**Kick-off: caged water profiler for coastal survey boats**

Coastal survey offices and marine stations check their moored buoys from small boats. They need a self-recording CTD probe (conductivity, temperature, depth) and a beam attenuation meter in one protective cage, lowered over the side on a rope. There is no electrical line to the surface. Two people handle it on a wet deck, with hand tools.

**What it must do**
- Work to 150 m in sea water at 0 to 25 °C, and lie on a sunny deck at up to 40 °C.
- Record for 20 hours on cells that any harbour shop sells.
- Sample water for temperature, conductivity, dissolved oxygen and optics within 100 mm of the same height.
- Pass at least 25 ml/s over the conductivity sensor, even when the cage hangs still and the cells are nearly spent.
- Give the light at least 120 mm of water, with an acceptance half-angle of 0.5 degrees at most.

**What it must fit**
- The boat's davit gives two falls of 10 mm braided rope. From the underside of the cage to the top of our lifting gear there is 1.5 m.
- Deck stowage is 1,200 by 400 mm.
- Mass in air is 26 kg at most.
- Waves snatch the rope: allow three times the weight.
- One end must take a 6 mm shackle, so that the cage can be hung upright to drain.

**Service**
- The optical window is wiped without tools.
- Cells are changed without taking the probe out of the cage.
- Either instrument can leave while the other stays in place.

**Business**
We expect to sell 40 a year. Works cost should stay under 9,000 euros, sensors included. We are a small instrument workshop: the volume won't carry moulds, and our boring bars don't reach through a long housing.

The designer's answer:

## What the sea and the rope ask

At 150 m the pressure is 15 bar, or 1.5 MPa. A snatch at the mass limit is 26 × 9.81 × 3 = 765 N. Hung by one end, the cage puts the same snatch along the instruments, so friction alone must not hold them. Between a 40 °C deck and 0 °C water, plastic and metal parts change size by different amounts.

## Level or upright, side by side or in line

| Choice | Taken | Rejected, and why |
|---|---|---|
| Attitude | Level, on four legs | Upright, the intake is at least 160 mm from the beam in height; the limit is 100 |
| Housings | Side by side | In line they take about 1,210 mm before plugs and cage; the limit is 1,200 |
| Light path | Folded by a corner prism | A straight path needs a second pressure housing and cable |
| Pump drive | Magnets across a closed wall | A shaft seal would rub and wear at 15 bar |
| CTD housing | Acetal | Titanium costs more; aluminium needs coating and anodes |

Level, the intake mouth lies 7 mm below the beam. The bridle's apex stands 985 mm above the cage's middle, over mid-length. A high apex keeps the cage nearly level: 10 mm of offset in the centre of gravity tilts it only about 0.6 degrees. The block's top then comes 1.35 m above the cage's underside.

## A cage of one rod size

The straight cage is 800 mm long, with rails 300 mm apart across and 250 mm in height. I take the four rails as separate beams between the lifting lugs, with no help from the frames. With the load spread evenly, each bends by 765 × 780 / 8 / 4 = 18,600 N mm. Over the 98 mm³ of a 10 mm rod that is 190 MPa, against about 205 MPa yield for 316. Load that enters at the cranked bars can add about a tenth, so the frames' help is needed. By the same sum, 8 mm rod reaches 371 MPa. The help is there: the end posts, welded to both rails, hold the rail ends nearly fixed. That leaves 765 × 780 / 12 / 4 = 12,400 N mm, or 127 MPa in 10 mm rod, and about 150 MPa with the load at the cranked bars. These peaks sit at the end welds, whose fatigue is still to be worked out.

Six cranked bars carry the seats and close the sides between the end frames. A plate welded between the nose hoops takes the shackle for upright hanging. The swivel block is bought: its 400 kg working load is five times the snatch.

## Holding plastic that shrinks

Two acetal bridges carry both housings, and a saddle carries the CTD's rear end and the pump. On the near side they rest on slotted forks, on the far side on screwed ledges. Both allow 2 mm of welding error.

The CTD is drawn up by M6 through-bolts on disc springs. The longest bolts span 129 mm of acetal, which shrinks 0.24 mm more than steel over 20 K. The near springs are compressed by 1.2 mm, so they lose about a fifth of their 550 N. The far springs pull 260 N, which leaves the stronger pull at the fork.

Endwise, a 6 mm pin in each bridge stands in a pocket of the CTD's wall. The meter has two 37 mm notches over 35 mm cradle floors.

## Keeping 15 bar out

- **CTD tube, 100 mm outside, 80 mm bore.** Hoop stress at the 82 mm seal bores is 2 × 1.5 × 50² / (50² − 41²) = 9 MPa. With the modulus halved to 1,400 MPa for creep, it buckles at 1,400 / 3.51 × (10/45)³ = 4.4 MPa, 2.9 times the working pressure.
- **Meter tube, aluminium.** The thinnest wall under pressure is 3.75 mm, at the front thread relief, where hoop stress is about 21 MPa.
- **Caps.** Each is a plug with two radial O-rings. Pressure pushes it home, so screws or threaded rings only keep it there on deck.
- **Corrosion.** Each meter cap carries a zinc anode. A spring finger on each cap bears on a bare, dry band in the tube, which joins all three pieces electrically.

## A beam that stays in focus

The window is also the lens, of 175 mm focal length. Front cap and optical bench are both aluminium, because 175 mm of acetal would grow 0.39 mm over 20 K and aluminium grows 0.08 mm. The prism window stands 75 mm away, which gives 150 mm of water. A 3 mm field stop sets the acceptance: atan(1.5/175) / 1.33 = 0.37 degrees.

The hood is 30 mm across and the gaps between the three rods are 35 mm. It unscrews by hand and comes out sideways.

## Moving the water

Water passes the thermistor, the conductivity cell and the oxygen probe's flow cell, then runs round the nose to the pump. The hose is 13 mm bore, bent on 40 mm radius.

Impeller and thrust washer need an estimated 0.006 + 0.003 = 0.009 N m. The bought motor is rated at 0.012, and the coupling should slip near 0.04. At 3,000 rpm the motor needs 0.55 A × 1.6 Ω + 0.018 × 314 = 6.5 V. Nine spent cells still give 9 V, so a small controller can hold the speed.

The 2 mm acetal wall between the magnets bears ¾ × 1.5 × (9/2)² = 23 MPa. That is high for a plastic under long load, and a thicker wall would weaken the coupling. This stays open: the head may need a stronger plastic, or stronger magnets and a thicker wall.

## Power and cables

Nine D cells hold 13.5 V × 15 Ah = 202 Wh nominal; 7 W for 20 hours takes 140 Wh. The 15 Ah holds only at light load; at the 0.5 to 0.8 A that 7 W takes, alkaline cells give about 10 Ah at best, or roughly 100 Wh. Wet-mate connectors differ in size or pole count, so no plug fits another's socket. The meter's cable is tied to a lower rail beside the return hose.

## Forty a year without moulds

| Pieces | Material | Process and what it asks |
|---|---|---|
| Rails, bars, hoops | 316 rod, 10 mm | Sawn or bent, TIG welded in a jig |
| Seats, lugs, lifting plate, keel | 316 plate | Laser-cut, so flat |
| Bridges, saddle, clamps, collars | Acetal plate | Routed; inside corners need a radius over the cutter's: at least 6.5 mm, on the collars 3.5 mm |
| CTD tube and caps | Acetal | Turned; the tube's stock is bought deep-bored |
| Meter tube and caps | 6061-T6 | Turned, hard anodised |
| Meter's rear and front rings, impeller, flow cell | PVC | Turned, milled, or sawn and drilled |
| Pump tube | Titanium grade 2 | Drawn tube, bored at both ends; no coating or anode |
| Guard | 316 sheet, 2 mm | Laser-cut, bent, powder coated |

Block, shackles, slings, motor, seals, sensors, optics and connectors are bought.

## Building it and getting back in

The bridges go on their seats first. The meter slides in at the square end and drops on to its cradles, followed by the CTD and then the saddle with the pump. Clamps, hoses and cables follow, and the bridle and block come last. To remove either instrument, the saddle comes out first; the meter also needs its flow cell and collars unscrewed and the pump cable's coil untied. The bridges keep hold of whichever instrument stays. The CTD's battery cap faces the open nose: four screws and a thumb screw free the cells.

## Check against the brief

| Target | Verdict |
|---|---|
| 150 m | Stresses as above, but not yet worked out round the pin pockets (3.75 mm of wall left) and screw holes in the CTD tube; to be tested, above all there and at the pump's wall |
| 0 to 40 °C | To be tested. The meter's collars may go slack at 40 °C; the notches then hold it, with 1 mm of play each way. Springs under the collar screws, not in the model yet, must take this up |
| 20 hours | Likely missed at 7 W: about 14 hours, and less from cold cells. Slow the pump or add cells, then work out the run time from discharge curves and test it |
| Same height within 100 mm | Met: 7 mm level, at most about 14 mm at the 5 degrees nose-down I expect |
| 25 ml/s | To be tested; estimate 35. The two air vents draw in about 4%, after the conductivity cell |
| 120 mm path, 0.5 degrees | Met: 150 mm, 0.37 degrees |
| 10 mm rope, 1.5 m headroom | Met: 1.35 m |
| 1,200 × 400 mm | Met: 1,053 × 346 mm over the shackles |
| 26 kg | Estimate 23 kg; to be weighed |
| Snatch, level and upright | To be proof-loaded both ways, once the nose hoops' bending is worked out; without the frames' help the rails can reach yield |
| End shackle | Met: the 10 mm plate with 13 mm holes fits its 12 mm jaw |
| Window, cells, separate removal | Met, once the pump's saddle is out for removal |
| 40 a year | Met: no piece needs a mould |
| 9,000 euros | Not costed, so quotes are needed; the acetal housing, bought block and mould-free pieces serve it |

A hard knock can lift the cells off their contacts for an instant. The logger rides through, but the meter restarts and loses a few readings. To cure this, its board needs a diode and capacitors like the logger's, but larger, as it draws more.

design.py (build123d, millimetres) builds the pieces and their assembly, and ends with product, the parts list, where each made piece names the folder of its shop programs. Its other words: bodies: what moves as one, the first standing still; joins: how the copies of a body hold; joints: a tree, each at 0 in the pose drawn; cables: drawn only; order: each copy with the way it comes from, and how far; show: about six seconds of the product at work; stands: false if it is held, hung or bolted down; mounted: what a wall, door or bench holds; slack: loose by nature, but captive; hosted: borne by the machine named in part_of; part_of: the larger machine; yearly: how many are made in a year; spec: the ratings, loads, sizes and flows of such a product; drives: what moves each axis. Part 1 of 3:

FILE: design.py
"""Caged CTD and beam attenuation meter, hung level from a block on a four-leg bridle."""

import math
from collections import namedtuple

from build123d import *


# ---------------------------------------------------------------- sizes
# Cage. Places are given from the nose frame (x), the centre line (y) and the cage's middle plane (z).
ROD, ROD_BEND = 10, 15
CAGE_L, CAGE_W, CAGE_H = 800, 300, 250
TAPE_D = 19
HANG = (CAGE_H + TAPE_D) / 2  # the middle plane above the lowest point
FRAMES = (0, 230, 515, CAGE_L)
NOSE_KINK, NOSE_TIP, NOSE_FLAT, NOSE_BEND, NOSE_STUB = -10, -155, 120, 80, 40
PLATE_L, PLATE_W, PLATE_T, PLATE_X, PLATE_HOLE, PLATE_PITCH, PLATE_HOLE_X = 62, 95, 10, -150, 13, 27, 39
LUG_L, LUG_RISE, LUG_HOLE, LUG_X = 30, 14, 8, 10
STATIONS = (122, 318, 618)  # middles of the cranked bars
CRANK, CRANK_Z = 62, 50
SIDE = CAGE_W / 2 - ROD  # the cranked bars lie inside the rails
# Seats of the rack, welded to the cranked bars: forks on the near side, ledges on the far side. Both take 2 of error along and across the cage
SEAT_T, FORK_TIP, FORK_BACK, FORK_SLOT = 4, 18, 10, 10.4
LEDGE_Y, LEDGE_Z, LEDGE_BACK, LEDGE_IN, LEDGE_OUT, LEDGE_HOLE = 126, -CRANK_Z - ROD / 2, 45, 9, 21, 10.5

# Bridle and block
APEX_X, APEX_Z, LEG_WIRE, EYE_R, EYE_D, EYE_L, EYE_Y = CAGE_L / 2, 985, 3, 6.5, 4, 30, (3.5, 10.5)
LINK_WIRE, LINK_W, LINK_H, LINK_BEND = 6, 62, 84, 10
SHACKLE_D, SHACKLE_JAW, SHACKLE_L, SHACKLE_EYE = 6, 12, 45, 13
SHACKLE_W = SHACKLE_JAW + 2 * SHACKLE_D
HOOK_BOLT_L, HOOK_HEAD_T, SPLIT_PIN_D, SPLIT_PIN_AT = 36, 4, 1.6, 32.5
M6_FLATS, M6_WASHER_T = 10, 1.6
ROPE, ROPE_TOP, BLOCK_TURN = 10, 480, 28
SHEAVE_D, SHEAVE_ROOT, SHEAVE_W, AXLE_D, AXLE_L = 66, 54, 20, 12, 21
CHEEK_D, CHEEK_T, CHEEK_TAIL, CHEEK_SLOT, CHEEK_RIM = 72, 4, 52, 4, 1
STRAP_T, STRAP_W, STRAP_DROP, CROSSHEAD_T = 2, 22, 68, 12
POST_D, POST_EYE, POST_L, POST_PIN, POST_FLAT, POST_HEAD = 10, 20, 40.5, 31.5, 22.5, 4
THRUST_D, THRUST_T, RIVET_D, RIVET_HEAD, RIVET_T = 18, 5.5, 6.5, 11, 2.5

# Clamps
CLAMP_T, CLAMP_GAP, CLAMP_ARCH, CLAMP_LUG, CLAMP_BOLT, CLAMP_SHOULDER, CLAMP_CORNER = 35, SEAT_T / 2, 64, 34, 57, 45, 6.5
CLAMP_CAP_R, STACK_D, STACK_BORE, STACK_L = 60, 12.5, 6.2, 4.8  # each lock nut is run up until its disc springs stand STACK_L high
STOP_D, STOP_L, STOP_PROUD, STOP_POCKET, STOP_DEPTH = 6, 12, 3.5, 7.5, 4  # a pin in each bridge stands in a pocket of the CTD's wall
CRADLE_FLOOR, NOTCH_DEPTH, NOTCH_L = 2, 2.5, CLAMP_T + 2  # the raised floor of each bridge's cradle stands in a notch under the meter's tube, so the meter can neither slide nor turn
RACK_PLAY, BRIDGE_LIP, KEEL_Z, SADDLE_TOP = 2, -14, -75, 72
BRIDGE_END = SIDE - ROD / 2 - RACK_PLAY
KEEL_W, KEEL_T = 25, 5
COLLARS, COLLAR_T, COLLAR_D, COLLAR_PAD, COLLAR_SLIT, COLLAR_LUG, COLLAR_ANGLE = (188, 259), 30, 124, 70, 7, 82, 50
LUG_T, LUG_SCREW_R, HEEL_L, HEEL_GAP = 11, 69, 5, 0.4
PUMP_CAP_W, PUMP_CAP_TOP, PUMP_BOLT = 88, 100, 33

# Seals: cord, groove width, gland depth, places of the two grooves below the flange
CAP_SEAL, PUMP_SEAL = (3.53, 4.8, 2.8, (5, 13.5)), (1.5, 2.0, 1.2, (3, 7))
PLUG_L, PLUG_PLAY, ANODISED_PLAY = 24, 0.1, 0.2  # hard anodising takes 0.08 of the meter's play
LEAD_ANGLE, CAP_LEAD, PUMP_LEAD = 20, 1.5, 0.7  # a mouth opens by so much a side, so that its O-rings enter on the slope
PORT, PORT_PITCH, PORT_STEM_L, SENSOR_STEM_L = 11.11, 1.27, 22, 16  # 7/16-20 UNF for connectors and vent plugs, M8 for sensors, two diameters long

# CTD. In a housing's own frame z runs along the cage, x across it and y up.
CTD_Y, CTD_Z, CTD_D, CTD_START, CTD_END, CTD_FLANGE, CTD_PCD = -70, -25, 100, 20, 640, 15, 92
CTD_BORE, CTD_SEAL = 80, 82
CTD_FACE, CTD_INSIDE = CTD_END + CTD_FLANGE, CTD_END - PLUG_L
CTD_PORTS = {"meter": (0, -30), "pump": (29, -6), "data": (-29, -6), "oxygen": (23, 19), "cell": (-23, 19)}
PRESSURE_AT, THERMISTOR_AT = (-2, 0), (0, 28)
COIL_INSERT_D, COIL_INSERT_L = 4.9, 10  # wire thread insert M4, DIN 8140
CELL_D, CELL_RISE, CELL_START, CELL_END, CELL_BLOCKS = 18, 62, 450, 668, (490, 580)
BLOCK_T, BLOCK_TOP, BLOCK_SCREW = 16, 75.5, 18
DUCT, DUCT_FOOT, DUCT_TOP, DUCT_BORE, DUCT_WAY, DUCT_PROBE = 20, 18, 72, 8, 12, 6
GUARD_START, GUARD_END, GUARD_W, GUARD_T, GUARD_FOOT, GUARD_TOP, GUARD_SCREW = 477, 703, 65, 2, 41, 80, 56  # the sheet is stiff enough to be tumbled
GUARD_HOLE, GUARD_HOLES, GUARD_ROW, GUARD_SCREW_HOLE = 10, (643, 663, 683), 14, 3.8
# Chassis and battery
PILLAR_D, PILLAR_L, STUD_L, CTD_PILLAR_R = 8, 110, 10, 32
DISC_D, DISC_T, DISC_WINDOW = 79.4, 8, 48
RAIL, RAIL_L, RAIL_AT = 10, 230, (29, -6)
BOARD_T, LOGGER_W, LOGGER_L, LOGGER_SCREWS = 1.6, 68, 200, (-94, 0, 94)
BATTERY_D, BATTERY_L, BATTERY_R, BATTERY_HOLE, CARRIER_L, WAY_D, WAY_R = 34.2, 61.5, 21, 34.5, 185, 12, 31  # IEC LR20 cells at their largest
COLUMNS, CARRIER_SCREWS, CARRIER_SCREW_R = (30, 150, 270), (70, 230), 35
SPRING_D, SPRING_WIRE, SPRING_FREE, CONTACT_SEAT, STRIP_W, STRIP_T, TAB_R = 10, 0.9, 21, 12, 12, 1.5, 32
PLUS_D, PLUS_RECESS = 8, 0.6  # a plus contact lies so deep that only a cell's pip reaches it
SIGN_L, SIGN_W, SIGN_DEPTH, SIGN_R, PLUS_SIGNS, MINUS_SIGNS = 5, 1.5, 0.4, 34, (68,), (112, 308)
LID_PIN_D, LID_PIN_L, LID_PIN_DEPTH, LID_SCREW_L, LID_NECK = 4, 24, 10, 18, 10
SPRING_L = DISC_T + CARRIER_L + PLUS_RECESS - 3 * BATTERY_L
CHASSIS_X = CTD_INSIDE - PILLAR_L - DISC_T
BULKHEAD_X = CHASSIS_X - RAIL_L - DISC_T
CARRIER_X = BULKHEAD_X - CARRIER_L
LOGGER_X, LOGGER_RISE = CHASSIS_X - LOGGER_L / 2 - 6, RAIL_AT[1] + RAIL / 2
LOGGER_PLUGS = {"pump": (-22, 66), "oxygen": (-15, 82), "meter": (-7.5, 66), "pressure": (0, 82), "thermistor": (7.5, 66), "cell": (15, 82), "data": (22, 66), "battery": (0, -88)}

# Attenuation meter
METER_Y, METER_D, METER_START, METER_END = 68, 110, 6, 355
RING_D, REAR_RING_L, FRONT_RING_L, RING_LIP, REAR_RING_TURN = 114, 50.5, 31.5, 5, 55
METER_BORE, METER_SEAL, METER_THREAD, METER_PITCH, METER_FLANGE, METER_BOSS = 94, 96, 106, 1.5, 103, 92
BAND_D, BAND_END = 94.4, 42  # the bare contact band behind each seal bore
REAR_FLANGE, FRONT_FLANGE, NECK_D, NECK_END = 10, 7, 63, 440
METER_PORT, METER_VENT, ANODE_AT = (0, 20), (-24, -10), (22, -14)
ZINC_L, ZINC_W, ZINC_T, ZINC_Z, ZINC_PITCH, ZINC_FLAT, ZINC_ANGLE = 45, 20, 5, 49, 24, 29.5, 150  # the plate anode on the neck
FINGER_R, FINGER_W, FINGER_T, FINGER_RISE, FINGER_PRESS, REAR_RECESS = 41, 6, 0.3, 10, 0.6, 72
WINDOW_D, WINDOW_T, WINDOW_SHIM, BEAM_BORE, BEAM_WAY, PILOT_L = 32, 10, 0.5, 24, 23, 6
WINDOW_RING_T, HOOD_D, HOOD_L, SPACER_R, SPACER_L = 8, 30, 32, 25, 62
HOOD_BORE, HOOD_THREAD, HOOD_PITCH, HOOD_STEM, HOOD_HOLE, HOOD_HOLES_AT = 22, 27, 1, 7.5, 13, (8.5, 23)
PRISM_D, PRISM_H, PRISM_WINDOW_T, PRISM_NIP, PRISM_ROOM, PRISM_RING_T, HOLDER_L = 25.4, 19, 8, 0.1, 26, 5, 35
PRISM_X = NECK_END + WINDOW_RING_T + SPACER_L + PRISM_RING_T  # 75 of water each way
BENCH_D, BENCH_FLANGE, BENCH_T, BENCH_SCREW_R, SPLITTER, LED_DEPTH = 30, 56, 6, 22, 10, 10
LENS_F, LENS_SAG, GLASS_INDEX, FOCUS_ARM = 175, 0.7, 1.515, 30  # aperture and field stop both lie in the lens's focus, FOCUS_ARM from the splitter's middle
APERTURE, APERTURE_D, APERTURE_T, BEAM_STOP, FIELD_STOP = 1, 5, 0.5, 1.4, 3  # a beam 19 across; 0.37 degrees of acceptance in water
METER_PILLAR_R, OPTICS_D, OPTICS_WAY = 36, 88, 14
OPTICS_PLUGS = {"supply": (-18, 24), "photodiode": (-20, -6), "led": (0, -18)}
METER_INSIDE = METER_END - PLUG_L
OPTICS_X = METER_INSIDE - PILLAR_L - BOARD_T
LENS_X = NECK_END - WINDOW_T - LENS_SAG  # the crown of its curved inner face
FOCUS_Z = round(LENS_F + SPLITTER * (1 - 1 / GLASS_INDEX) - (LENS_X - METER_INSIDE))  # from the bench's flange
BENCH_L, SPLITTER_Z = FOCUS_Z + LED_DEPTH, FOCUS_Z - FOCUS_ARM

# Flow cell on the meter's collars
FLOW_START, FLOW_END, FLOW_Y, FLOW_W, FLOW_H, FLOW_BARBS, FLOW_SCREW_Y = 168, 304, 32, 40, 24, (180, 269), 63
FLOW_WAY_Y, FLOW_Z, PROBE_STEM = FLOW_Y + 19, COLLAR_PAD + FLOW_H / 2, 28
RISER_D, RISER_L, RISER_BORE, RISER_ROOF, RISER_VENT, RISER_SEAT, RISER_SPIGOT = 10, 33, 4.5, 1.5, 1, 8, 5.5
BLEED_BORE, BLEED_HOLE = 6, 0.5
FLOW_BUTTONS, FLOW_BUTTON_Y, BLEED_D, BLEED_L, BLEED_RISE, BLEED_TURN = (211, 238), 37, 15, 45, 25, -70
PAD_L, PAD_W, PAD_T = 20, 28, 2
BARB_D, BARB_BODY, BARB_TAIL, BARB_SPIGOT, BARB_BORE = 16, 32, 17, 12, 7
HOSE_D, HOSE_BORE, HOSE_BEND, TEE_Y, TEE_HUB = 19, 13, 40, -47, 10
TIE_T, TIE_W, RAIL_TIES, COIL_TIES = 1.2, 4.8, (110, 370, 590), (-40, 55)

# Pump
PUMP_Y, PUMP_Z, PUMP_D, PUMP_START, PUMP_END = 82, 75, 30, 558, 714
TAIL_D, TAIL_L, HEAD_D, HEAD_L, COVER_T, TIE_R, COVER_SCREW_R = 50, 18, 65, 24, 6, 21, 27
ELBOW_D, ELBOW_L, ELBOW_BORE, ELBOW_PORT, ELBOW_ANGLE = 30, 50, 15, 39, 35
SPOUT_D, SPOUT_L, SPOUT_BORE, SPOUT_FLAT, SPOUT_RISE, SPOUT_Z, SPOUT_STEM = 16, 12, 5, 29, 10, 13, 13
# Motor, coupling and impeller
PUMP_BORE, PUMP_SEAT, MOTOR_ROOM, PUMP_PLUG, DRY_BORE, DRY_END, CAN_WALL, CHAMBER = 24, 25, 20, 14, 18, 2, 2, 32
MOTOR_D, MOTOR_L, MOTOR_PILOT, MOTOR_PCD, SHAFT_D, SHAFT_L, SHAFT_FLAT, MOUNT_T = 22, 48, 7, 12, 3, 14, 1, 4.4
MAGNET_D, MAGNET_BORE, MAGNET_T, HUB_D, HUB_L, AIR_GAP, MAGNET_CAP_D, MAGNET_CAP_T = 17, 9, 5, 16, 9.5, 0.5, 22, 1
IMPELLER_D, IMPELLER_L, VANE_H, VANE_T, VANES, VANE_ROOT = 30, 13, 5.5, 2, 6, 7.5
PIN_D, PIN_L, PIN_HEAD, PIN_HEAD_T, PIN_STUD, THRUST_WASHER_T, RUNNER_D, RUNNER_L = 3, 12, 5, 1.5, 4, 0.5, 6, 10
TONGUE_D, TONGUE_L, TONGUE_FLAT = 23, 16, -5.5
DRIVER_W, DRIVER_L, DRIVER_SCREW, DRIVER_PLUGS = 20, 58, (5, 21), {"supply": (4, 9), "motor": (-4, 9)}
MOTOR_X = PUMP_END - MOTOR_ROOM  # its front face
DRIVER_X = PUMP_START + PUMP_PLUG + 1 + DRIVER_L / 2
DRIVER_PLUG_X = DRIVER_X - DRIVER_PLUGS["motor"][1]
IMPELLER_X = PUMP_END + DRY_END + CAN_WALL + AIR_GAP
HUB_X = PUMP_END + DRY_END - AIR_GAP - MAGNET_T - HUB_L
PIN_X = PUMP_END + HEAD_L - COVER_T - PIN_L  # the underside of its head

# Wet-mate connectors and cables
CABLE_D, PROBE_CABLE_D = 8, 5
Shell = namedtuple("Shell", "thread pitch stem body body_pitch flats hexagon height sleeve sleeve_end boot_end cable")
LARGE, SMALL = Shell(PORT, PORT_PITCH, PORT_STEM_L, 16, 1.5, 19, 8, 30, 22, 48, 85, CABLE_D), Shell(8, 1.25, SENSOR_STEM_L, 10, 1, 12, 5, 18, 13, 28, 45, PROBE_CABLE_D)
# Shell, poles and radius of the pin circle: no plug enters another's socket
CONNECTORS = {"meter": (LARGE, 4, 4.5), "pump": (LARGE, 2, 3), "data": (LARGE, 5, 4.5), "oxygen": (SMALL, 3, 2.5), "cell": (SMALL, 4, 2.5)}
COIL_X, COIL_PITCH, COIL_TURNS, COIL_TOP = 490, 9, 5, 114

# ---------------------------------------------------------------- helpers
UP = (Align.CENTER, Align.CENTER, Align.MIN)
COARSE = {2: 0.4, 3: 0.5, 4: 0.7, 5: 0.8, 6: 1.0, 8: 1.25, 10: 1.5}
CLEAR = {2: 2.4, 3: 3.4, 4: 4.5, 5: 5.5, 6: 6.6}
X, Y, Z = Vector(1, 0, 0), Vector(0, 1, 0), Vector(0, 0, 1)


def polar(r, angle):
    return r * math.cos(math.radians(angle)), r * math.sin(math.radians(angle))


def circle_of(r, count, first=0):
    return [polar(r, first + k * 360 / count) for k in range(count)]


def half_section(corners):
    """The section of a turned piece from corners (diameter, z) or (diameter, z, chamfer)."""
    spots, points = [Vector(c[0] / 2, c[1]) for c in corners], []
    for k, c in enumerate(corners):
        here, beside = spots[k], (spots[k - 1], spots[(k + 1) % len(spots)])
        points += [here + (p - here).normalized() * c[2] for p in beside] if len(c) > 2 else [here]
    with BuildSketch(Plane.XZ) as section:
        with BuildLine():
            Polyline(*points, close=True)
        make_face()
    return section.sketch


def lead_length(rise):
    return round(rise / math.tan(math.radians(LEAD_ANGLE)), 1)


def mouth(bore, z, inward, rise):
    """Corners of a seal bore's lead-in, from the bore out to the face at z."""
    return [(bore, z + inward * lead_length(rise)), (bore + 2 * rise, z)]


def sealed_plug(bore, length, seal, play=PLUG_PLAY):
    """Corners of a plug below z = 0, from its tip to the flange, with its O-ring grooves."""
    d, root, corners = bore - play, bore - 2 * seal[2], []
    for z in reversed(seal[3]):
        corners += [(d, -z - seal[1]), (root, -z - seal[1]), (root, -z), (d, -z)]
    return [(d, -length, seal[2] / 2), *corners, (d, 0)]


def stud(m, length, pitch=None):
    """Corners of a threaded end below z = 0, from its tip to the shoulder, with its relief."""
    pitch = pitch or COARSE[m]
    root, relief = round(m - 1.4 * pitch, 1), 1.5 if pitch < 1 else 2.5
    return [(m, -length, pitch / 2), (m, -relief), (root, -relief), (root, 0)]


def hole(at, along, d, depth, **more):
    return {"at": tuple(at), "along": tuple(along), "d": d, "depth": depth, **more}


def tapped(at, along, m, length, depth=None, pitch=None):
    """A tapped hole; it is drilled three pitches deeper than its thread unless a depth is given."""
    step = pitch or COARSE[m]
    return hole(at, along, round(m - step + 0.01, 1), depth or length + 3 * step, tap=m, tap_depth=length, **({"pitch": pitch} if pitch else {}))


def drill(holes):
    """Cuts these holes into the part that is being built."""
    for h in holes:
        with Locations(Plane(h["at"], z_dir=h["along"])):
            Cylinder(h.get("ream", h["d"]) / 2, h["depth"], align=UP, mode=Mode.SUBTRACT)
            if "tap" in h:
                Cylinder(h["tap"] / 2, h["tap_depth"], align=UP, mode=Mode.SUBTRACT)
            if "countersink" in h:
                Cone(h["countersink"] / 2, 0, h["countersink"] / 2, align=UP, mode=Mode.SUBTRACT)
            if "point" in h:
                with Locations((0, 0, h["depth"])):
                    Cone(h["d"] / 2, 0, 0.3 * h["d"], align=UP, mode=Mode.SUBTRACT)


def swept(points, radius, d, bore=0):
    """Rod, wire or hose along straights that meet at these points, with bends of this radius."""
    with BuildPart() as part:
        with BuildLine() as path:
            if len(points) > 2:
                FilletPolyline(*points, radius=radius)
            else:
                Line(*points)
        with BuildSketch(Plane(points[0], z_dir=Vector(points[1]) - Vector(points[0]))):
            Circle(d / 2)
            if bore:
                Circle(bore / 2, mode=Mode.SUBTRACT)
        sweep(path=path.wire())
    return part.part


def ring(d, bore, length):
    with BuildPart() as part:
        Cylinder(d / 2, length, align=UP)
        Hole(bore / 2)
    return part.part


def bar(length):
    with BuildPart() as part:
        Cylinder(ROD / 2, length, align=UP)
    return part.part


def round_corners(sketch, spots, radius):
    return fillet([sketch.vertices().sort_by_distance((*p, 0))[0] for p in spots], radius)


# ---------------------------------------------------------------- cage
RAIL_LENGTH, CROSS_LENGTH, POST_LENGTH = CAGE_L + ROD / 2 - NOSE_STUB, CAGE_W - ROD, CAGE_H - ROD
TIP_DROP = CAGE_H / 2 - (PLATE_T + ROD) / 2
HOOP_PATH = [(NOSE_STUB, CAGE_W / 2, 0), (NOSE_KINK, CAGE_W / 2, 0), (NOSE_TIP, NOSE_FLAT / 2 + 20, -TIP_DROP),
             (NOSE_TIP, -NOSE_FLAT / 2 - 20, -TIP_DROP), (NOSE_KINK, -CAGE_W / 2, 0), (NOSE_STUB, -CAGE_W / 2, 0)]
HOOP_BENDS = [ROD_BEND, NOSE_BEND, NOSE_BEND, ROD_BEND]
CRANK_PATH = [(-CRANK, 0, -(CAGE_H + ROD) / 2), (-CRANK, 0, -CRANK_Z), (0, 0, -CRANK_Z), (0, 0, CRANK_Z), (-CRANK, 0, CRANK_Z), (-CRANK, 0, (CAGE_H + ROD) / 2)]


def make_rail():
    return bar(RAIL_LENGTH)


def make_cross_bar():
    return bar(CROSS_LENGTH)


def make_post():
    return bar(POST_LENGTH)


def make_nose_hoop():
    return swept(HOOP_PATH, HOOP_BENDS, ROD)


def make_cranked_bar():
    return swept(CRANK_PATH, ROD_BEND, ROD)


def make_lifting_plate():
    with BuildPart() as part:
        with BuildSketch():
            RectangleRounded(PLATE_L, PLATE_W, 6, align=(Align.MAX, Align.CENTER))
            with Locations((-PLATE_HOLE_X, 0)), GridLocations(0, PLATE_PITCH, 1, 3):
                Circle(PLATE_HOLE / 2, mode=Mode.SUBTRACT)
        extrude(amount=PLATE_T)
    return part.part


def make_corner_lug():
    with BuildPart() as part:
        with BuildSketch() as outline:
            with Locations((0, -LUG_RISE)):
                Rectangle(LUG_L, LUG_RISE + LUG_L / 2 - 2, align=(Align.CENTER, Align.MIN))
            fillet(outline.vertices().group_by(Axis.Y)[-1], LUG_L / 2 - 2)
            Circle(LUG_HOLE / 2, mode=Mode.SUBTRACT)
        extrude(amount=PLATE_T)
    return part.part


def make_seat_fork():
    # Its slot takes the cranked bar and the clamp's outer bolt; bridge and cap grip its prongs
    with BuildPart() as part:
        with BuildSketch():
            with Locations((0, (FORK_TIP - FORK_BACK) / 2)):
                RectangleRounded(CLAMP_T, FORK_TIP + FORK_BACK, 3)
            with Locations((0, FORK_TIP - ROD / 2)):
                SlotOverall(2 * FORK_TIP, FORK_SLOT, rotation=90, mode=Mode.SUBTRACT)
        extrude(amount=SEAT_T)
    return part.part


def make_seat_ledge():
    # Lies under the cranked bar's lower run; the far end of a bridge is screwed down on it
    with BuildPart() as part:
        with BuildSketch():
            with Locations((-LEDGE_BACK, -LEDGE_IN)):
                RectangleRounded(LEDGE_BACK + CLAMP_T / 2, LEDGE_IN + LEDGE_OUT, 3, align=Align.MIN)
            Circle(LEDGE_HOLE / 2, mode=Mode.SUBTRACT)
        extrude(amount=SEAT_T)
    return part.part


# ---------------------------------------------------------------- clamps (x across the cage, y up, z along it)
SPLIT, SHOULDER = CTD_Z + CLAMP_GAP, CTD_Z + CLAMP_SHOULDER
CLAMP_BOLTS = (CTD_Y - CLAMP_BOLT, CTD_Y + CLAMP_BOLT)
ARCH_FOOT = math.sqrt(CLAMP_ARCH**2 - CLAMP_SHOULDER**2)
FLOOR_Z = CRADLE_FLOOR - METER_D / 2
FLOOR_HALF = math.sqrt((METER_D / 2) ** 2 - FLOOR_Z**2)
LEDGE_TAP = tapped((LEDGE_Y, LEDGE_Z, CLAMP_T / 2), Y, 6, 16)
BRIDGE_HOLES = [*[hole((y, SHOULDER, CLAMP_T / 2), -Y, CLEAR[6], SHOULDER - SPLIT + 2) for y in CLAMP_BOLTS], LEDGE_TAP, tapped((METER_Y, KEEL_Z, CLAMP_T / 2), Y, 5, 12.5),
                hole((CTD_Y, CTD_Z + CTD_D / 2 - 0.5, CLAMP_T / 2), Y, STOP_D - 0.2, STOP_L - STOP_PROUD + 1.5, ream=STOP_D - 0.03)]
SADDLE_HOLES = [*[hole((y, z, CLAMP_T / 2), way, CLEAR[6], (SADDLE_TOP - SPLIT) / 2 + 3) for y in CLAMP_BOLTS for z, way in ((SADDLE_TOP, -Y), (SPLIT, Y))],
                LEDGE_TAP, *[tapped((PUMP_Y + k * PUMP_BOLT, SADDLE_TOP, CLAMP_T / 2), -Y, 6, 18) for k in (-1, 1)]]
CLAMP_CAP_HOLES = [hole((k * CLAMP_BOLT, -CLAMP_GAP, CLAMP_T / 2), -Y, CLEAR[6], CLAMP_LUG + 2) for k in (-1, 1)]
PUMP_CAP_HOLES = [hole((k * PUMP_BOLT, PUMP_CAP_TOP - PUMP_Z, CLAMP_T / 2), -Y, CLEAR[6], PUMP_CAP_TOP - PUMP_Z) for k in (-1, 1)]


def make_bridge():
    """Passes over the CTD and under the meter."""
    with BuildPart() as part:
        with BuildSketch() as outline:
            Polygon((-BRIDGE_END, SPLIT), (3, SPLIT), (3, -50), (30, KEEL_Z), (100, KEEL_Z), (111, LEDGE_Z), (BRIDGE_END, LEDGE_Z), (BRIDGE_END, BRIDGE_LIP),
                    (METER_Y, BRIDGE_LIP), (METER_Y - METER_D / 2, 0), (5, SHOULDER), (-BRIDGE_END, SHOULDER), align=None)
            with BuildSketch(mode=Mode.PRIVATE) as arch:
                with Locations((CTD_Y, CTD_Z)):
                    Circle(CLAMP_ARCH)
                split(bisect_by=Plane.XZ.offset(-SHOULDER), keep=Keep.BOTTOM)
            add(arch.sketch)
            with Locations((CTD_Y, CTD_Z)):
                Circle(CTD_D / 2, mode=Mode.SUBTRACT)
            with BuildSketch(mode=Mode.PRIVATE) as cradle:
                with Locations((METER_Y, 0)):
                    Circle(METER_D / 2)
                split(bisect_by=Plane.XZ.offset(-FLOOR_Z), keep=Keep.BOTTOM)
            add(cradle.sketch, mode=Mode.SUBTRACT)
            round_corners(outline, [(CTD_Y - ARCH_FOOT, SHOULDER), (CTD_Y + ARCH_FOOT, SHOULDER), (3, SPLIT), (111, LEDGE_Z), *[(METER_Y + k * FLOOR_HALF, FLOOR_Z) for k in (-1, 1)]], CLAMP_CORNER)
        extrude(amount=CLAMP_T)
        drill(BRIDGE_HOLES)
    return part.part


def make_saddle():
    """Passes over the guard and carries the pump."""
    notch_w, notch_top = GUARD_W + 9, CTD_Z + GUARD_TOP + 1.5
    with BuildPart() as part:
        with BuildSketch() as outline:
            Polygon((-BRIDGE_END, SPLIT), (-3, SPLIT), (15, 40), (100, 40), (114, LEDGE_Z), (BRIDGE_END, LEDGE_Z), (BRIDGE_END, SADDLE_TOP), (-BRIDGE_END, SADDLE_TOP), align=None)
            round_corners(outline, [(15, 40), (100, 40)], 2 * CLAMP_CORNER)
            with Locations((CTD_Y, notch_top)):
                RectangleRounded(notch_w, GUARD_TOP, CLAMP_CORNER, align=(Align.CENTER, Align.MAX), mode=Mode.SUBTRACT)
            with Locations((CTD_Y, CTD_Z)):
                Circle(CTD_D / 2, mode=Mode.SUBTRACT)
            with Locations((PUMP_Y, PUMP_Z)):
                Circle(PUMP_D / 2, mode=Mode.SUBTRACT)
        extrude(amount=CLAMP_T)
        drill(SADDLE_HOLES)
    return part.part


def make_clamp_cap():
    # Two sprung through-bolts draw it and the CTD up into a bridge or the saddle. The near one pulls 550 N and the far one 260, so the fork stays gripped
    half, foot = BRIDGE_END + CTD_Y, -CLAMP_GAP - CLAMP_LUG
    with BuildPart() as part:
        with BuildSketch() as outline:
            Circle(CLAMP_CAP_R)
            with Locations((0, foot)):
                Rectangle(2 * half, CLAMP_LUG, align=(Align.CENTER, Align.MIN))
            split(bisect_by=Plane.XZ.offset(CLAMP_GAP), keep=Keep.TOP)
            round_corners(outline, [(k * math.sqrt(CLAMP_CAP_R**2 - foot**2), foot) for k in (-1, 1)], CLAMP_CORNER)
            Circle(CTD_D / 2, mode=Mode.SUBTRACT)
        extrude(amount=CLAMP_T)
        drill(CLAMP_CAP_HOLES)
    return part.part


def make_pump_clamp():
    with BuildPart() as part:
        with BuildSketch() as outline:
            with Locations((0, PUMP_CAP_TOP - PUMP_Z)):
                Rectangle(PUMP_CAP_W, PUMP_CAP_TOP + SADDLE_TOP - 2 * PUMP_Z, align=(Align.CENTER, Align.MAX))
            chamfer(outline.vertices().group_by(Axis.Y)[-1], 4)
            Circle(PUMP_D / 2, mode=Mode.SUBTRACT)
        extrude(amount=CLAMP_T)
        drill(PUMP_CAP_HOLES)
    return part.part


KEEL_SCREWS = (STATIONS[0], *COLLARS, STATIONS[1])


def make_keel():
    # Ties the collars to the two bridges
    with BuildPart() as part:
        with BuildSketch():
            with Locations(((STATIONS[1] - STATIONS[0]) / 2, 0)):
                RectangleRounded(STATIONS[1] - STATIONS[0] + CLAMP_T, KEEL_W, 3)
            with Locations([(x - STATIONS[0], 0) for x in KEEL_SCREWS]):
                Circle(CLEAR[5] / 2, mode=Mode.SUBTRACT)
        extrude(amount=KEEL_T)
    return part.part


LUG_OUT, LUG_UP = Vector(*polar(1, COLLAR_ANGLE)), Vector(*polar(1, COLLAR_ANGLE + 90))
LUG_HALF = COLLAR_SLIT / 2 + LUG_T
LUG_SCREWS = [LUG_OUT * LUG_SCREW_R + LUG_UP * LUG_HALF + Z * (COLLAR_T / 2 + k * 7) for k in (-1, 1)]
COLLAR_HOLES = [*[hole(p, -LUG_UP, CLEAR[4], LUG_T + 2) for p in LUG_SCREWS], *[tapped(p - LUG_UP * (LUG_HALF + COLLAR_SLIT / 2), -LUG_UP, 4, LUG_T + 2, LUG_T + 4) for p in LUG_SCREWS],
                tapped((0, KEEL_Z, COLLAR_T / 2), Y, 5, 12.5), tapped((FLOW_SCREW_Y - METER_Y, COLLAR_PAD, COLLAR_T / 2), -Y, 4, 10.5)]


def make_collar(sawn_open=True):
    """A slit ring that two screws draw shut round the meter. The lugs' heels meet outside the screws, so that the ring is pulled and not bent."""
    with BuildPart() as part:
        with BuildSketch() as outline:
            Circle(COLLAR_D / 2)
            with Locations((FLOW_Y - METER_Y + 4, 0)):
                Rectangle(FLOW_W - 4, COLLAR_PAD, align=(Align.MIN, Align.MIN))
            Rectangle(KEEL_W, -KEEL_Z, align=(Align.CENTER, Align.MAX))
            Rectangle(COLLAR_LUG, 2 * LUG_HALF, rotation=COLLAR_ANGLE, align=(Align.MIN, Align.CENTER))
            fillet([v for v in outline.vertices() if abs(Vector(v).length - COLLAR_D / 2) < 0.01 and abs(v.Y) > 1], 3.5)
            Circle(METER_D / 2, mode=Mode.SUBTRACT)
            with Locations(LUG_OUT * (COLLAR_LUG - HEEL_L) / 2):
                SlotOverall(COLLAR_LUG - HEEL_L, COLLAR_SLIT, rotation=COLLAR_ANGLE, mode=Mode.SUBTRACT)
            if sawn_open:
                Rectangle(COLLAR_LUG + 1, HEEL_GAP, rotation=COLLAR_ANGLE, align=(Align.MIN, Align.CENTER), mode=Mode.SUBTRACT)
        extrude(amount=COLLAR_T)
        drill(COLLAR_HOLES)
    return part.part


# ---------------------------------------------------------------- CTD
CTD_SCREWS, CTD_PILLARS = circle_of(CTD_PCD / 2, 4, 45), [polar(CTD_PILLAR_R, a) for a in (60, 120, 240, 300)]
CTD_L, CAP_L = CTD_END - CTD_START, CTD_FLANGE + PLUG_L
BLOCK_FOOT = math.sqrt((CTD_D / 2) ** 2 - (BLOCK_SCREW - 2) ** 2)
CTD_TUBE_HOLES = [*[tapped((*p, 0), Z, COIL_INSERT_D, 12, pitch=COARSE[4]) for p in CTD_SCREWS], *[tapped((*p, CTD_L), -Z, 4, 12) for p in CTD_SCREWS],
                  *[tapped((k * BLOCK_SCREW, BLOCK_FOOT, x - CTD_START), -Y, 3, 7.7, 8.5) for x in CELL_BLOCKS for k in (-1, 1)],
                  *[hole((0, CTD_D / 2, x - CTD_START), -Y, STOP_POCKET, STOP_DEPTH, point=True) for x in STATIONS[:2]]]
# Two of a cap's own screws, run into the jacking threads, lift it 10 off the tube
FLANGE_HOLES = [*[hole((*p, CTD_FLANGE), -Z, CLEAR[4], CTD_FLANGE + 2) for p in CTD_SCREWS],
                *[tapped((*p, CTD_FLANGE), -Z, 4, CTD_FLANGE + 1.5, CTD_FLANGE + 3) for p in circle_of(CTD_PCD / 2, 2)]]


def port(at, face, thickness):
    return tapped((*at, face), -Z, PORT, min(PORT_STEM_L, thickness) + 2.8, thickness + 5, PORT_PITCH)


BATTERY_CAP_HOLES = [*FLANGE_HOLES, port((0, 0), CTD_FLANGE, CAP_L)]
SENSOR_CAP_HOLES = [*FLANGE_HOLES, *[port(CTD_PORTS[kind], CTD_FLANGE, CAP_L) for kind in ("meter", "pump", "data")],
                    *[tapped((*p, CTD_FLANGE), -Z, 8, SENSOR_STEM_L + 2, CAP_L + 3) for p in (PRESSURE_AT, THERMISTOR_AT, CTD_PORTS["oxygen"], CTD_PORTS["cell"])],
                    tapped((*PRESSURE_AT, -PLUG_L), Z, 8, SENSOR_STEM_L + 2), *[tapped((*p, -PLUG_L), Z, 4, STUD_L + 1.5) for p in CTD_PILLARS]]


def make_ctd_tube():
    seat = PLUG_L + 2
    with BuildPart() as part:
        revolve(half_section([*mouth(CTD_SEAL, 0, 1, CAP_LEAD), (CTD_D, 0, 0.3), (CTD_D, CTD_L, 0.3), *reversed(mouth(CTD_SEAL, CTD_L, -1, CAP_LEAD)), (CTD_SEAL, CTD_L - seat),
                              (CTD_BORE, CTD_L - seat - 2), (CTD_BORE, seat + 2), (CTD_SEAL, seat)]), Axis.Z)
        drill(CTD_TUBE_HOLES)
    return part.part


def ctd_cap(holes):
    with BuildPart() as part:
        revolve(half_section([(0, -PLUG_L), *sealed_plug(CTD_SEAL, PLUG_L, CAP_SEAL), (CTD_D, 0, 0.5), (CTD_D, CTD_FLANGE, 0.5), (0, CTD_FLANGE)]), Axis.Z)
        drill(holes)
    return part.part


def make_battery_cap():
    return ctd_cap(BATTERY_CAP_HOLES)


def make_sensor_cap():
    return ctd_cap(SENSOR_CAP_HOLES)


def tommy_hole(length):
    return [hole((-PILLAR_D / 2, 0, length / 2), X, 3, PILLAR_D + 2)]


def pillar(length, stud_length):
    with BuildPart() as part:
        revolve(half_section([(0, -stud_length), *stud(4, stud_length), (PILLAR_D, 0, 0.3), (PILLAR_D, length, 0.3), (0, length)]), Axis.Z)
        drill([tapped((0, 0, length), -Z, 4, 12), *tommy_hole(length)])
    return part.part


def make_pillar():
    return pillar(PILLAR_L, STUD_L)


RAIL_SPOTS = [(k * RAIL_AT[0], RAIL_AT[1]) for k in (-1, 1)]
COLUMN_SPOTS, WAY_SPOTS = [polar(BATTERY_R, a) for a in COLUMNS], [polar(WAY_R, a + 60) for a in COLUMNS]
CARRIER_SPOTS = [polar(CARRIER_SCREW_R, a) for a in CARRIER_SCREWS]
LINK_AT, TAB_AT = (0, COLUMN_SPOTS[0][1]), (0, -TAB_R)
CHASSIS_RAIL_HOLES = [hole((*p, DISC_T), -Z, CLEAR[4], DISC_T + 2) for p in RAIL_SPOTS]
CHASSIS_DISC_HOLES = [*[hole((*p, 0), Z, CLEAR[4], DISC_T + 2, countersink=9) for p in CTD_PILLARS], *CHASSIS_RAIL_HOLES]
CONTACT_DISC_HOLES = [*[hole((*p, DISC_T), -Z, CONTACT_SEAT, DISC_T + 4) for p in COLUMN_SPOTS], *[hole((*p, DISC_T), -Z, 6, DISC_T + 4) for p in WAY_SPOTS],
                      *[hole((*p, DISC_T), -Z, CLEAR[4], DISC_T + 2) for p in CARRIER_SPOTS], *[hole((*p, 0), Z, CLEAR[4], DISC_T + 2, countersink=9) for p in RAIL_SPOTS],
                      *[tapped((*p, DISC_T), -Z, 3, DISC_T + 1, DISC_T + 3) for p in (LINK_AT, TAB_AT)], tapped((0, 0, DISC_T), -Z, 4, DISC_T + 1.5, DISC_T + 3)]
FRONT_DISC = Rot(0, 180, 0) * Rot(0, 0, 120)  # turned over and by one column, so that the three columns lie in series
LID_PINS = [(FRONT_DISC * Pos(*p)).position for p in CARRIER_SPOTS]  # not opposite each other, so the lid seats one way only; off them it stands too high for its screw to bite
CARRIER_HOLES = [*[hole((*p, z), way, WAY_D, CARRIER_L / 2 + 4) for p in WAY_SPOTS for z, way in ((0, Z), (CARRIER_L, -Z))],
                 *[tapped((*p, CARRIER_L), -Z, 4, 10) for p in CARRIER_SPOTS], tapped((0, 0, 0), Z, 4, 12), *[hole(p, Z, LID_PIN_D - 0.2, LID_PIN_DEPTH + 2, ream=LID_PIN_D - 0.03) for p in LID_PINS]]
BOARD_RAIL_HOLES = [tapped((0, 0, 0), Z, 4, 10), tapped((0, 0, RAIL_L), -Z, 4, 10),
                    *[tapped((0, RAIL / 2, LOGGER_X + x - BULKHEAD_X - DISC_T), -Y, 3, RAIL + 1, RAIL + 3) for x in LOGGER_SCREWS]]


def disc(d, window, holes):
    with BuildPart() as part:
        with BuildSketch():
            Circle(d / 2)
            if window:
                Circle(window / 2, mode=Mode.SUBTRACT)
        extrude(amount=DISC_T)
        chamfer(part.edges().filter_by(GeomType.CIRCLE), 0.5)
        drill(holes)
    return part.part


def make_chassis_disc():
    return disc(DISC_D, DISC_WINDOW, CHASSIS_DISC_HOLES)


def make_contact_disc():
    # One at each end of the battery; the inner one is the bulkhead, the outer one the lid, whose middle thread keeps its thumb screw captive
    return disc(DISC_D, 0, CONTACT_DISC_HOLES)


def make_board_rail():
    with BuildPart() as part:
        Box(RAIL, RAIL, RAIL_L, align=UP)
        drill(BOARD_RAIL_HOLES)
    return part.part


def make_battery_carrier():
    # Beside each bore, a sign tells which pole of its cells faces the lid
    with BuildPart() as part:
        Cylinder(DISC_D / 2, CARRIER_L, align=UP)
        chamfer(part.edges().filter_by(GeomType.CIRCLE), 0.5)
        with Locations(COLUMN_SPOTS):
            Hole(BATTERY_HOLE / 2)
        with BuildSketch():
            for angles, turn in ((PLUS_SIGNS + MINUS_SIGNS, 0), (PLUS_SIGNS, 90)):
                with Locations([polar(SIGN_R, a) for a in angles]):
                    SlotOverall(SIGN_L, SIGN_W, rotation=turn)
        extrude(amount=SIGN_DEPTH, mode=Mode.SUBTRACT)
        drill(CARRIER_HOLES)
    return part.part


def strip(start, end):
    with BuildPart() as part:
        with BuildSketch():
            with Locations(((start + end) / 2, 0)):
                SlotCenterToCenter(end - start, STRIP_W)
            with Locations([(x, 0) for x in sorted({start, 0, end})]):
                Circle(CLEAR[3] / 2, mode=Mode.SUBTRACT)
        extrude(amount=STRIP_T)
    return part.part


def make_link_strip():
    return strip(-COLUMN_SPOTS[0][0], COLUMN_SPOTS[0][0])


def make_terminal_tab():
    return strip(0, TAB_R - BATTERY_R)


def make_contact_spring():
    return ring(SPRING_D, SPRING_D - 2 * SPRING_WIRE, SPRING_L)


def make_contact_stud():
    # The plus contact; its spigot is soldered into a strip
    spigot, tip = CLEAR[3] - 0.1, PLUS_RECESS - DISC_T
    with BuildPart() as part:
        revolve(half_section([(0, tip), (PLUS_D, tip, 0.5), (PLUS_D, 0), (spigot, 0), (spigot, STRIP_T, 0.3), (0, STRIP_T)]), Axis.Z)
    return part.part


LOGGER_HOLES = [(k * RAIL_AT[0], x) for k in (-1, 1) for x in LOGGER_SCREWS]


def make_logger_board():
    with BuildPart() as part:
        with BuildSketch():
            Rectangle(LOGGER_W, LOGGER_L)
            with Locations(LOGGER_HOLES):
                Circle(1.6, mode=Mode.SUBTRACT)
        extrude(amount=BOARD_T)
    return part.part


BLOCK_HALF = GUARD_W / 2 - GUARD_T
CELL_BLOCK_HOLES = [hole((0, CELL_RISE, BLOCK_T), -Z, CELL_D + 0.5, BLOCK_T + 6),
                    *[hole((k * BLOCK_SCREW, BLOCK_TOP, BLOCK_T / 2), -Y, CLEAR[3], 32, countersink=6.8) for k in (-1, 1)],
                    *[tapped((k * BLOCK_HALF, GUARD_SCREW, BLOCK_T / 2), -k * X, 3, 7.5, 8.3) for k in (-1, 1)]]


def make_cell_block():
    # Carries the guard, and the conductivity cell, which is glued in once both blocks are screwed down
    with BuildPart() as part:
        with BuildSketch() as outline:
            with Locations((0, BLOCK_TOP)):
                Rectangle(2 * BLOCK_HALF, BLOCK_TOP - GUARD_FOOT, align=(Align.CENTER, Align.MAX))
            chamfer(outline.vertices().group_by(Axis.Y)[-1], 2)
            Circle(CTD_D / 2, mode=Mode.SUBTRACT)
        extrude(amount=BLOCK_T)
        drill(CELL_BLOCK_HOLES)
    return part.part


DUCT_L = DUCT_TOP - DUCT_FOOT
DUCT_HOLES = [hole((0, CELL_RISE - DUCT_FOOT, 0), Z, 10.1, DUCT_WAY + 1, point=True), hole((0, THERMISTOR_AT[1] - DUCT_FOOT, 0), Z, DUCT_PROBE, DUCT_WAY, countersink=DUCT_PROBE + 2),
              hole((0, 0, DUCT_WAY), Y, DUCT_BORE, CELL_RISE - DUCT_FOOT, point=True)]


def make_intake_duct():
    # Leads the same water over the thermistor and into the cell; it stands 1.5 clear of the sheath all round
    with BuildPart() as part:
        Box(DUCT, DUCT_L, DUCT, align=(Align.CENTER, Align.MIN, Align.MIN))
        drill(DUCT_HOLES)
    return part.part


def make_guard():
    with BuildPart() as part:
        with BuildSketch() as section:
            Rectangle(GUARD_W, GUARD_TOP - GUARD_FOOT, align=(Align.CENTER, Align.MAX))
            fillet(section.vertices().group_by(Axis.Y)[-1], 2 * GUARD_T)
            with Locations((0, -GUARD_T)):
                RectangleRounded(2 * BLOCK_HALF, GUARD_TOP, GUARD_T, align=(Align.CENTER, Align.MAX), mode=Mode.SUBTRACT)
        extrude(amount=GUARD_END - GUARD_START)
        drill([hole((k * GUARD_ROW, 0, x - GUARD_START), -Y, GUARD_HOLE, GUARD_T) for x in GUARD_HOLES for k in (-1, 1)])
        drill([hole((-GUARD_W / 2, GUARD_SCREW - GUARD_TOP, x - GUARD_START), X, GUARD_SCREW_HOLE, GUARD_W) for x in CELL_BLOCKS])
    return part.part


# ---------------------------------------------------------------- attenuation meter
METER_L = METER_END - METER_START
NOTCHES = [x - METER_START for x in STATIONS[:2]]
REAR_THREAD_L, FRONT_THREAD_L, RELIEF = REAR_RING_L - RING_LIP - REAR_FLANGE - 3.5, FRONT_RING_L - RING_LIP - FRONT_FLANGE - 3.5, 4.15
METER_PILLARS, SPACERS, BENCH_SCREWS = circle_of(METER_PILLAR_R, 3, 90), circle_of(SPACER_R, 3, 90), circle_of(BENCH_SCREW_R, 3, 30)
NECK_L, REAR_FACE, REAR_WEB = NECK_END - METER_END, REAR_FLANGE + RING_LIP, 18
ZINC_SEAT = Plane((*polar(ZINC_FLAT, ZINC_ANGLE), ZINC_Z), x_dir=Z, z_dir=(*polar(1, ZINC_ANGLE), 0))
ZINC_SCREWS = [(k * ZINC_PITCH / 2, 0) for k in (-1, 1)]
# A spring finger on each cap clears the seal bore and bears on the tube's bare band however the cap is turned, so that both anodes guard all three pieces
FINGER_TAP = tapped((0, -FINGER_R, -PLUG_L), Z, 3, 7)
# The blind M6 in the middle takes a puller
REAR_CAP_HOLES = [port(METER_PORT, REAR_FACE, REAR_WEB), port(METER_VENT, REAR_FACE, REAR_WEB), tapped((*ANODE_AT, REAR_FACE), -Z, 5, 10), tapped((0, 0, REAR_FACE), -Z, 6, 10), FINGER_TAP]
FRONT_CAP_HOLES = [*[tapped((*p, -PLUG_L), Z, 4, STUD_L + 1.5) for p in METER_PILLARS + BENCH_SCREWS], *[tapped((*p, NECK_L), -Z, 4, STUD_L + 1.5) for p in SPACERS],
                   *[tapped(ZINC_SEAT.from_local_coords(p), -ZINC_SEAT.z_dir, 4, 9) for p in ZINC_SCREWS], FINGER_TAP]

def make_meter_tube():
    seat, root, far = PLUG_L + 2, METER_THREAD - 2.5, METER_L - FRONT_THREAD_L
    end = [(METER_BORE, BAND_END + 0.5), (BAND_D, BAND_END), (BAND_D, seat + lead_length((METER_SEAL - BAND_D) / 2)), (METER_SEAL, seat), *mouth(METER_SEAL, 0, 1, CAP_LEAD)]
    with BuildPart() as part:
        revolve(half_section([*end, (METER_THREAD, 0, 1), (METER_THREAD, REAR_THREAD_L), (root, REAR_THREAD_L), (root, REAR_THREAD_L + RELIEF),
                              (METER_D, REAR_THREAD_L + RELIEF, 0.5), (METER_D, far - RELIEF, 0.5), (root, far - RELIEF), (root, far), (METER_THREAD, far),
                              (METER_THREAD, METER_L, 1), *[(d, METER_L - z) for d, z in reversed(end)]]), Axis.Z)
        with BuildSketch(Plane.XZ.offset(METER_D / 2)):
            with Locations([(0, z) for z in NOTCHES]):
                Rectangle(METER_D, NOTCH_L)
        extrude(amount=-NOTCH_DEPTH, mode=Mode.SUBTRACT)
    return part.part


def spanner_holes(length):
    return [hole((*polar(RING_D / 2, a), length - 10), (*polar(-1, a), 0), 4, 1.5) for a in (0, 90, 180, 270)]


def retaining_ring(length, flange):
    """Screws over the tube's end; its lip holds the cap in."""
    relief = RING_LIP + flange + 2
    with BuildPart() as part:
        revolve(half_section([(METER_BOSS + 0.5, 0, 0.5), (RING_D, 0, 1.5), (RING_D, length, 1), (METER_THREAD, length, 0.8), (METER_THREAD, relief),
                              (METER_THREAD + 1, relief), (METER_THREAD + 1, RING_LIP), (METER_BOSS + 0.5, RING_LIP)]), Axis.Z)
        drill(spanner_holes(length))
    return part.part


def make_rear_ring():
    return retaining_ring(REAR_RING_L, REAR_FLANGE)


def make_front_ring():
    return retaining_ring(FRONT_RING_L, FRONT_FLANGE)


def make_rear_cap():
    with BuildPart() as part:
        revolve(half_section([(0, REAR_FACE - REAR_WEB), (REAR_RECESS, REAR_FACE - REAR_WEB), (REAR_RECESS, -PLUG_L, 0.5), *sealed_plug(METER_SEAL, PLUG_L, CAP_SEAL, ANODISED_PLAY),
                              (METER_FLANGE, 0, 0.5), (METER_FLANGE, REAR_FLANGE, 0.5), (METER_BOSS, REAR_FLANGE), (METER_BOSS, REAR_FACE, 0.8), (0, REAR_FACE)]), Axis.Z)
        drill(REAR_CAP_HOLES)
    return part.part


WINDOW_SEAT, WINDOW_GLAND = NECK_L - WINDOW_T - WINDOW_SHIM, (WINDOW_D + 4.8, 4)


def make_front_cap():
    boss = FRONT_FLANGE + RING_LIP
    with BuildPart() as part:
        revolve(half_section([(BEAM_BORE, -PLUG_L, 0.5), *sealed_plug(METER_SEAL, PLUG_L, CAP_SEAL, ANODISED_PLAY), (METER_FLANGE, 0, 0.5), (METER_FLANGE, FRONT_FLANGE, 0.5),
                              (METER_BOSS, FRONT_FLANGE), (METER_BOSS, boss, 0.8), (NECK_D, boss), (NECK_D, NECK_L, 0.8), (WINDOW_GLAND[0], NECK_L, 0.5),
                              (WINDOW_GLAND[0], NECK_L - WINDOW_GLAND[1]), (WINDOW_D + 0.3, NECK_L - WINDOW_GLAND[1]), (WINDOW_D + 0.3, WINDOW_SEAT), (BEAM_WAY, WINDOW_SEAT),
                              (BEAM_WAY, PILOT_L - PLUG_L), (BEAM_BORE, PILOT_L - PLUG_L)]), Axis.Z)
        with Locations(ZINC_SEAT):
            Box(ZINC_L + 1, NECK_D, ZINC_T, align=UP, mode=Mode.SUBTRACT)
        drill(FRONT_CAP_HOLES)
    return part.part


def spacer_holes(length):
    return [hole((*p, 0), Z, CLEAR[4], length + 2) for p in SPACERS]


def make_window_ring():
    """Holds the window and its seal in; the three rods clamp it."""
    with BuildPart() as part:
        revolve(half_section([(HOOD_THREAD, 0), (NECK_D, 0, 0.5), (NECK_D, WINDOW_RING_T, 0.8), (HOOD_THREAD, WINDOW_RING_T, 0.3)]), Axis.Z)
        drill(spacer_holes(WINDOW_RING_T))
    return part.part


HOOD_HOLES = [hole(Z * z - way * HOOD_D / 2, way, HOOD_HOLE, HOOD_D + 5) for z, way in zip(HOOD_HOLES_AT, (X, Y))]


def make_window_hood():
    """Shades the window; the cross holes let it flush. It unscrews by hand and passes out between the rods, so that the window can be wiped."""
    with BuildPart() as part:
        revolve(half_section([(HOOD_BORE, -HOOD_STEM), *stud(HOOD_THREAD, HOOD_STEM, HOOD_PITCH), (HOOD_D, 0), (HOOD_D, HOOD_L, 0.8), (HOOD_BORE, HOOD_L, 0.5)]), Axis.Z)
        drill(HOOD_HOLES)
    return part.part


def make_spacer_rod():
    return pillar(SPACER_L, WINDOW_RING_T + STUD_L)


def make_prism_ring():
    with BuildPart() as part:
        revolve(half_section([(21, 0, 0.8), (NECK_D, 0, 0.8), (NECK_D, PRISM_RING_T, 0.5), (21, PRISM_RING_T)]), Axis.Z)
        drill(spacer_holes(PRISM_RING_T))
    return part.part


PRISM_SEAT, PRISM_FLOOR = PRISM_WINDOW_T - PRISM_NIP, PRISM_WINDOW_T + PRISM_H + 1


def make_prism_holder():
    """Seats and seals a flat window, which stands just proud, so that the ring nips it; the corner prism is cemented to the window's back and touches nothing else."""
    with BuildPart() as part:
        revolve(half_section([(WINDOW_GLAND[0], 0, 0.5), (NECK_D, 0, 0.5), (NECK_D, HOLDER_L, 2), (0, HOLDER_L), (0, PRISM_FLOOR), (PRISM_ROOM, PRISM_FLOOR), (PRISM_ROOM, PRISM_SEAT, 0.3),
                              (WINDOW_D + 0.3, PRISM_SEAT), (WINDOW_D + 0.3, WINDOW_GLAND[1]), WINDOW_GLAND]), Axis.Z)
        drill(spacer_holes(HOLDER_L))
    return part.part


LED_SEAT, SOURCE_BORE, STOP_WEB, BENCH_BORES, BENCH_STEP = APERTURE_D + 0.1, 4, 2, (16, 13), 40
SPLITTER_POCKET, SPLITTER_FLOOR, SIDE_BORE, DIODE_L = 15, 7, 9.2, 6
DETECTOR_D, DETECTOR_BORE, DETECTOR_SEAT, DETECTOR_FOOT, FIELD_WEB = 12, 6, 12.1, 10, 1
BEAM_STOP_Z, FIELD_STOP_Z = SPLITTER_Z + SPLITTER_POCKET / 2 + 0.5, FOCUS_ARM - DETECTOR_FOOT - FIELD_WEB / 2
DETECTOR_L = FIELD_STOP_Z + FIELD_WEB + DIODE_L
BENCH_HOLES = [*[hole((*p, 0), Z, CLEAR[4], BENCH_T + 2) for p in BENCH_SCREWS], hole((-BENCH_D / 2, 0, SPLITTER_Z), X, SIDE_BORE, BENCH_D + 4),
               hole((0, 0, BEAM_STOP_Z + STOP_WEB), -Z, BEAM_STOP, STOP_WEB + 1)]


def make_optical_bench():
    # Source, aperture, beam stop and splitter in one barrel. The stop keeps the beam clear of hood and prism ring, the other on its way back
    (wide, narrow), web = BENCH_BORES, BEAM_STOP_Z + STOP_WEB
    with BuildPart() as part:
        revolve(half_section([(wide, -4), (BEAM_BORE - 0.05, -4, 0.5), (BEAM_BORE - 0.05, 0), (BENCH_FLANGE, 0, 0.5), (BENCH_FLANGE, BENCH_T, 0.5), (BENCH_D, BENCH_T),
                              (BENCH_D, BENCH_L, 0.8), (LED_SEAT, BENCH_L), (LED_SEAT, FOCUS_Z), (SOURCE_BORE, FOCUS_Z), (SOURCE_BORE, web), (0, web), (0, BEAM_STOP_Z),
                              (narrow, BEAM_STOP_Z), (narrow, BENCH_STEP), (wide, BENCH_STEP)]), Axis.Z)
        with Locations(Plane((0, -SPLITTER_FLOOR, SPLITTER_Z), z_dir=Y)):
            Cylinder(SPLITTER_POCKET / 2, BENCH_D, align=UP, mode=Mode.SUBTRACT)
        with Locations(Plane((DETECTOR_FOOT, 0, SPLITTER_Z), z_dir=X)):
            Cylinder(DETECTOR_SEAT / 2, BENCH_D, align=UP, mode=Mode.SUBTRACT)
        drill(BENCH_HOLES)
    return part.part


def make_detector_tube():
    # Holds the field stop in the focus of the returned beam
    seat = FIELD_STOP_Z + FIELD_WEB
    with BuildPart() as part:
        revolve(half_section([(DETECTOR_BORE, 0), (DETECTOR_D, 0, 0.3), (DETECTOR_D, DETECTOR_L, 0.3), (SIDE_BORE, DETECTOR_L), (SIDE_BORE, seat), (FIELD_STOP, seat),
                              (FIELD_STOP, FIELD_STOP_Z), (DETECTOR_BORE, FIELD_STOP_Z)]), Axis.Z)
    return part.part


def make_optics_board():
    with BuildPart() as part:
        with BuildSketch():
            Circle(OPTICS_D / 2)
            Circle(OPTICS_WAY / 2, mode=Mode.SUBTRACT)
            with Locations(METER_PILLARS):
                Circle(2.15, mode=Mode.SUBTRACT)
        extrude(amount=BOARD_T)
    return part.part


# ---------------------------------------------------------------- flow cell and pump
FLOW_L = FLOW_END - FLOW_START
FLOW_CELL_HOLES = [{**tapped((FLOW_L, FLOW_WAY_Y - FLOW_Y, FLOW_H / 2), -X, 14, PROBE_STEM + 2.5, FLOW_END - FLOW_BARBS[0], 1.5), "point": True},
                   *[hole((x - FLOW_START, 0, FLOW_H / 2), Y, BARB_SPIGOT + 0.1, FLOW_WAY_Y - FLOW_Y, point=True) for x in FLOW_BARBS],
                   *[hole((x - FLOW_START, FLOW_SCREW_Y - FLOW_Y, FLOW_H), -Z, CLEAR[4], FLOW_H + 2) for x in COLLARS],
                   *[tapped((x - FLOW_START, FLOW_BUTTON_Y - FLOW_Y, FLOW_H), -Z, 3, 7) for x in FLOW_BUTTONS],
                   hole((FLOW_BARBS[1] - FLOW_START, FLOW_WAY_Y - FLOW_Y, FLOW_H), -Z, RISER_SEAT, FLOW_H / 2 - 2)]


def make_flow_cell():
    """The bleed riser stands in its roof at the probe's end, which hangs higher than the other."""
    with BuildPart() as part:
        Box(FLOW_L, FLOW_W, FLOW_H, align=Align.MIN)
        drill(FLOW_CELL_HOLES)
    return part.part


def make_bleed_riser():
    # Its wet pinhole holds back 29 of air and lies 39 above the crown of the flow way, so the way floods. Solvent-cemented into the flow cell
    spigot = RISER_SEAT - 0.1
    with BuildPart() as part:
        revolve(half_section([(RISER_BORE, -RISER_SPIGOT), (spigot, -RISER_SPIGOT, 0.3), (spigot, 0), (RISER_D, 0), (RISER_D, RISER_L, 1), (RISER_VENT, RISER_L),
                              (RISER_VENT, RISER_L - RISER_ROOF), (RISER_BORE, RISER_L - RISER_ROOF)]), Axis.Z)
    return part.part


def make_cell_pad():
    with BuildPart() as part:
        with BuildSketch():
            with Locations((5, -5)):
                RectangleRounded(PAD_L, PAD_W, 2)
            Circle(CLEAR[4] / 2, mode=Mode.SUBTRACT)
        extrude(amount=PAD_T)
    return part.part


def barb_tail(start):
    """Corners of a tail for 13 mm hose, from its shoulder at z = start to its tip."""
    return [(HOSE_BORE, start), (HOSE_BORE, start + 9), (HOSE_BORE + 0.8, start + 9), (HOSE_BORE + 0.8, start + 10), (HOSE_BORE - 1.5, start + BARB_TAIL)]
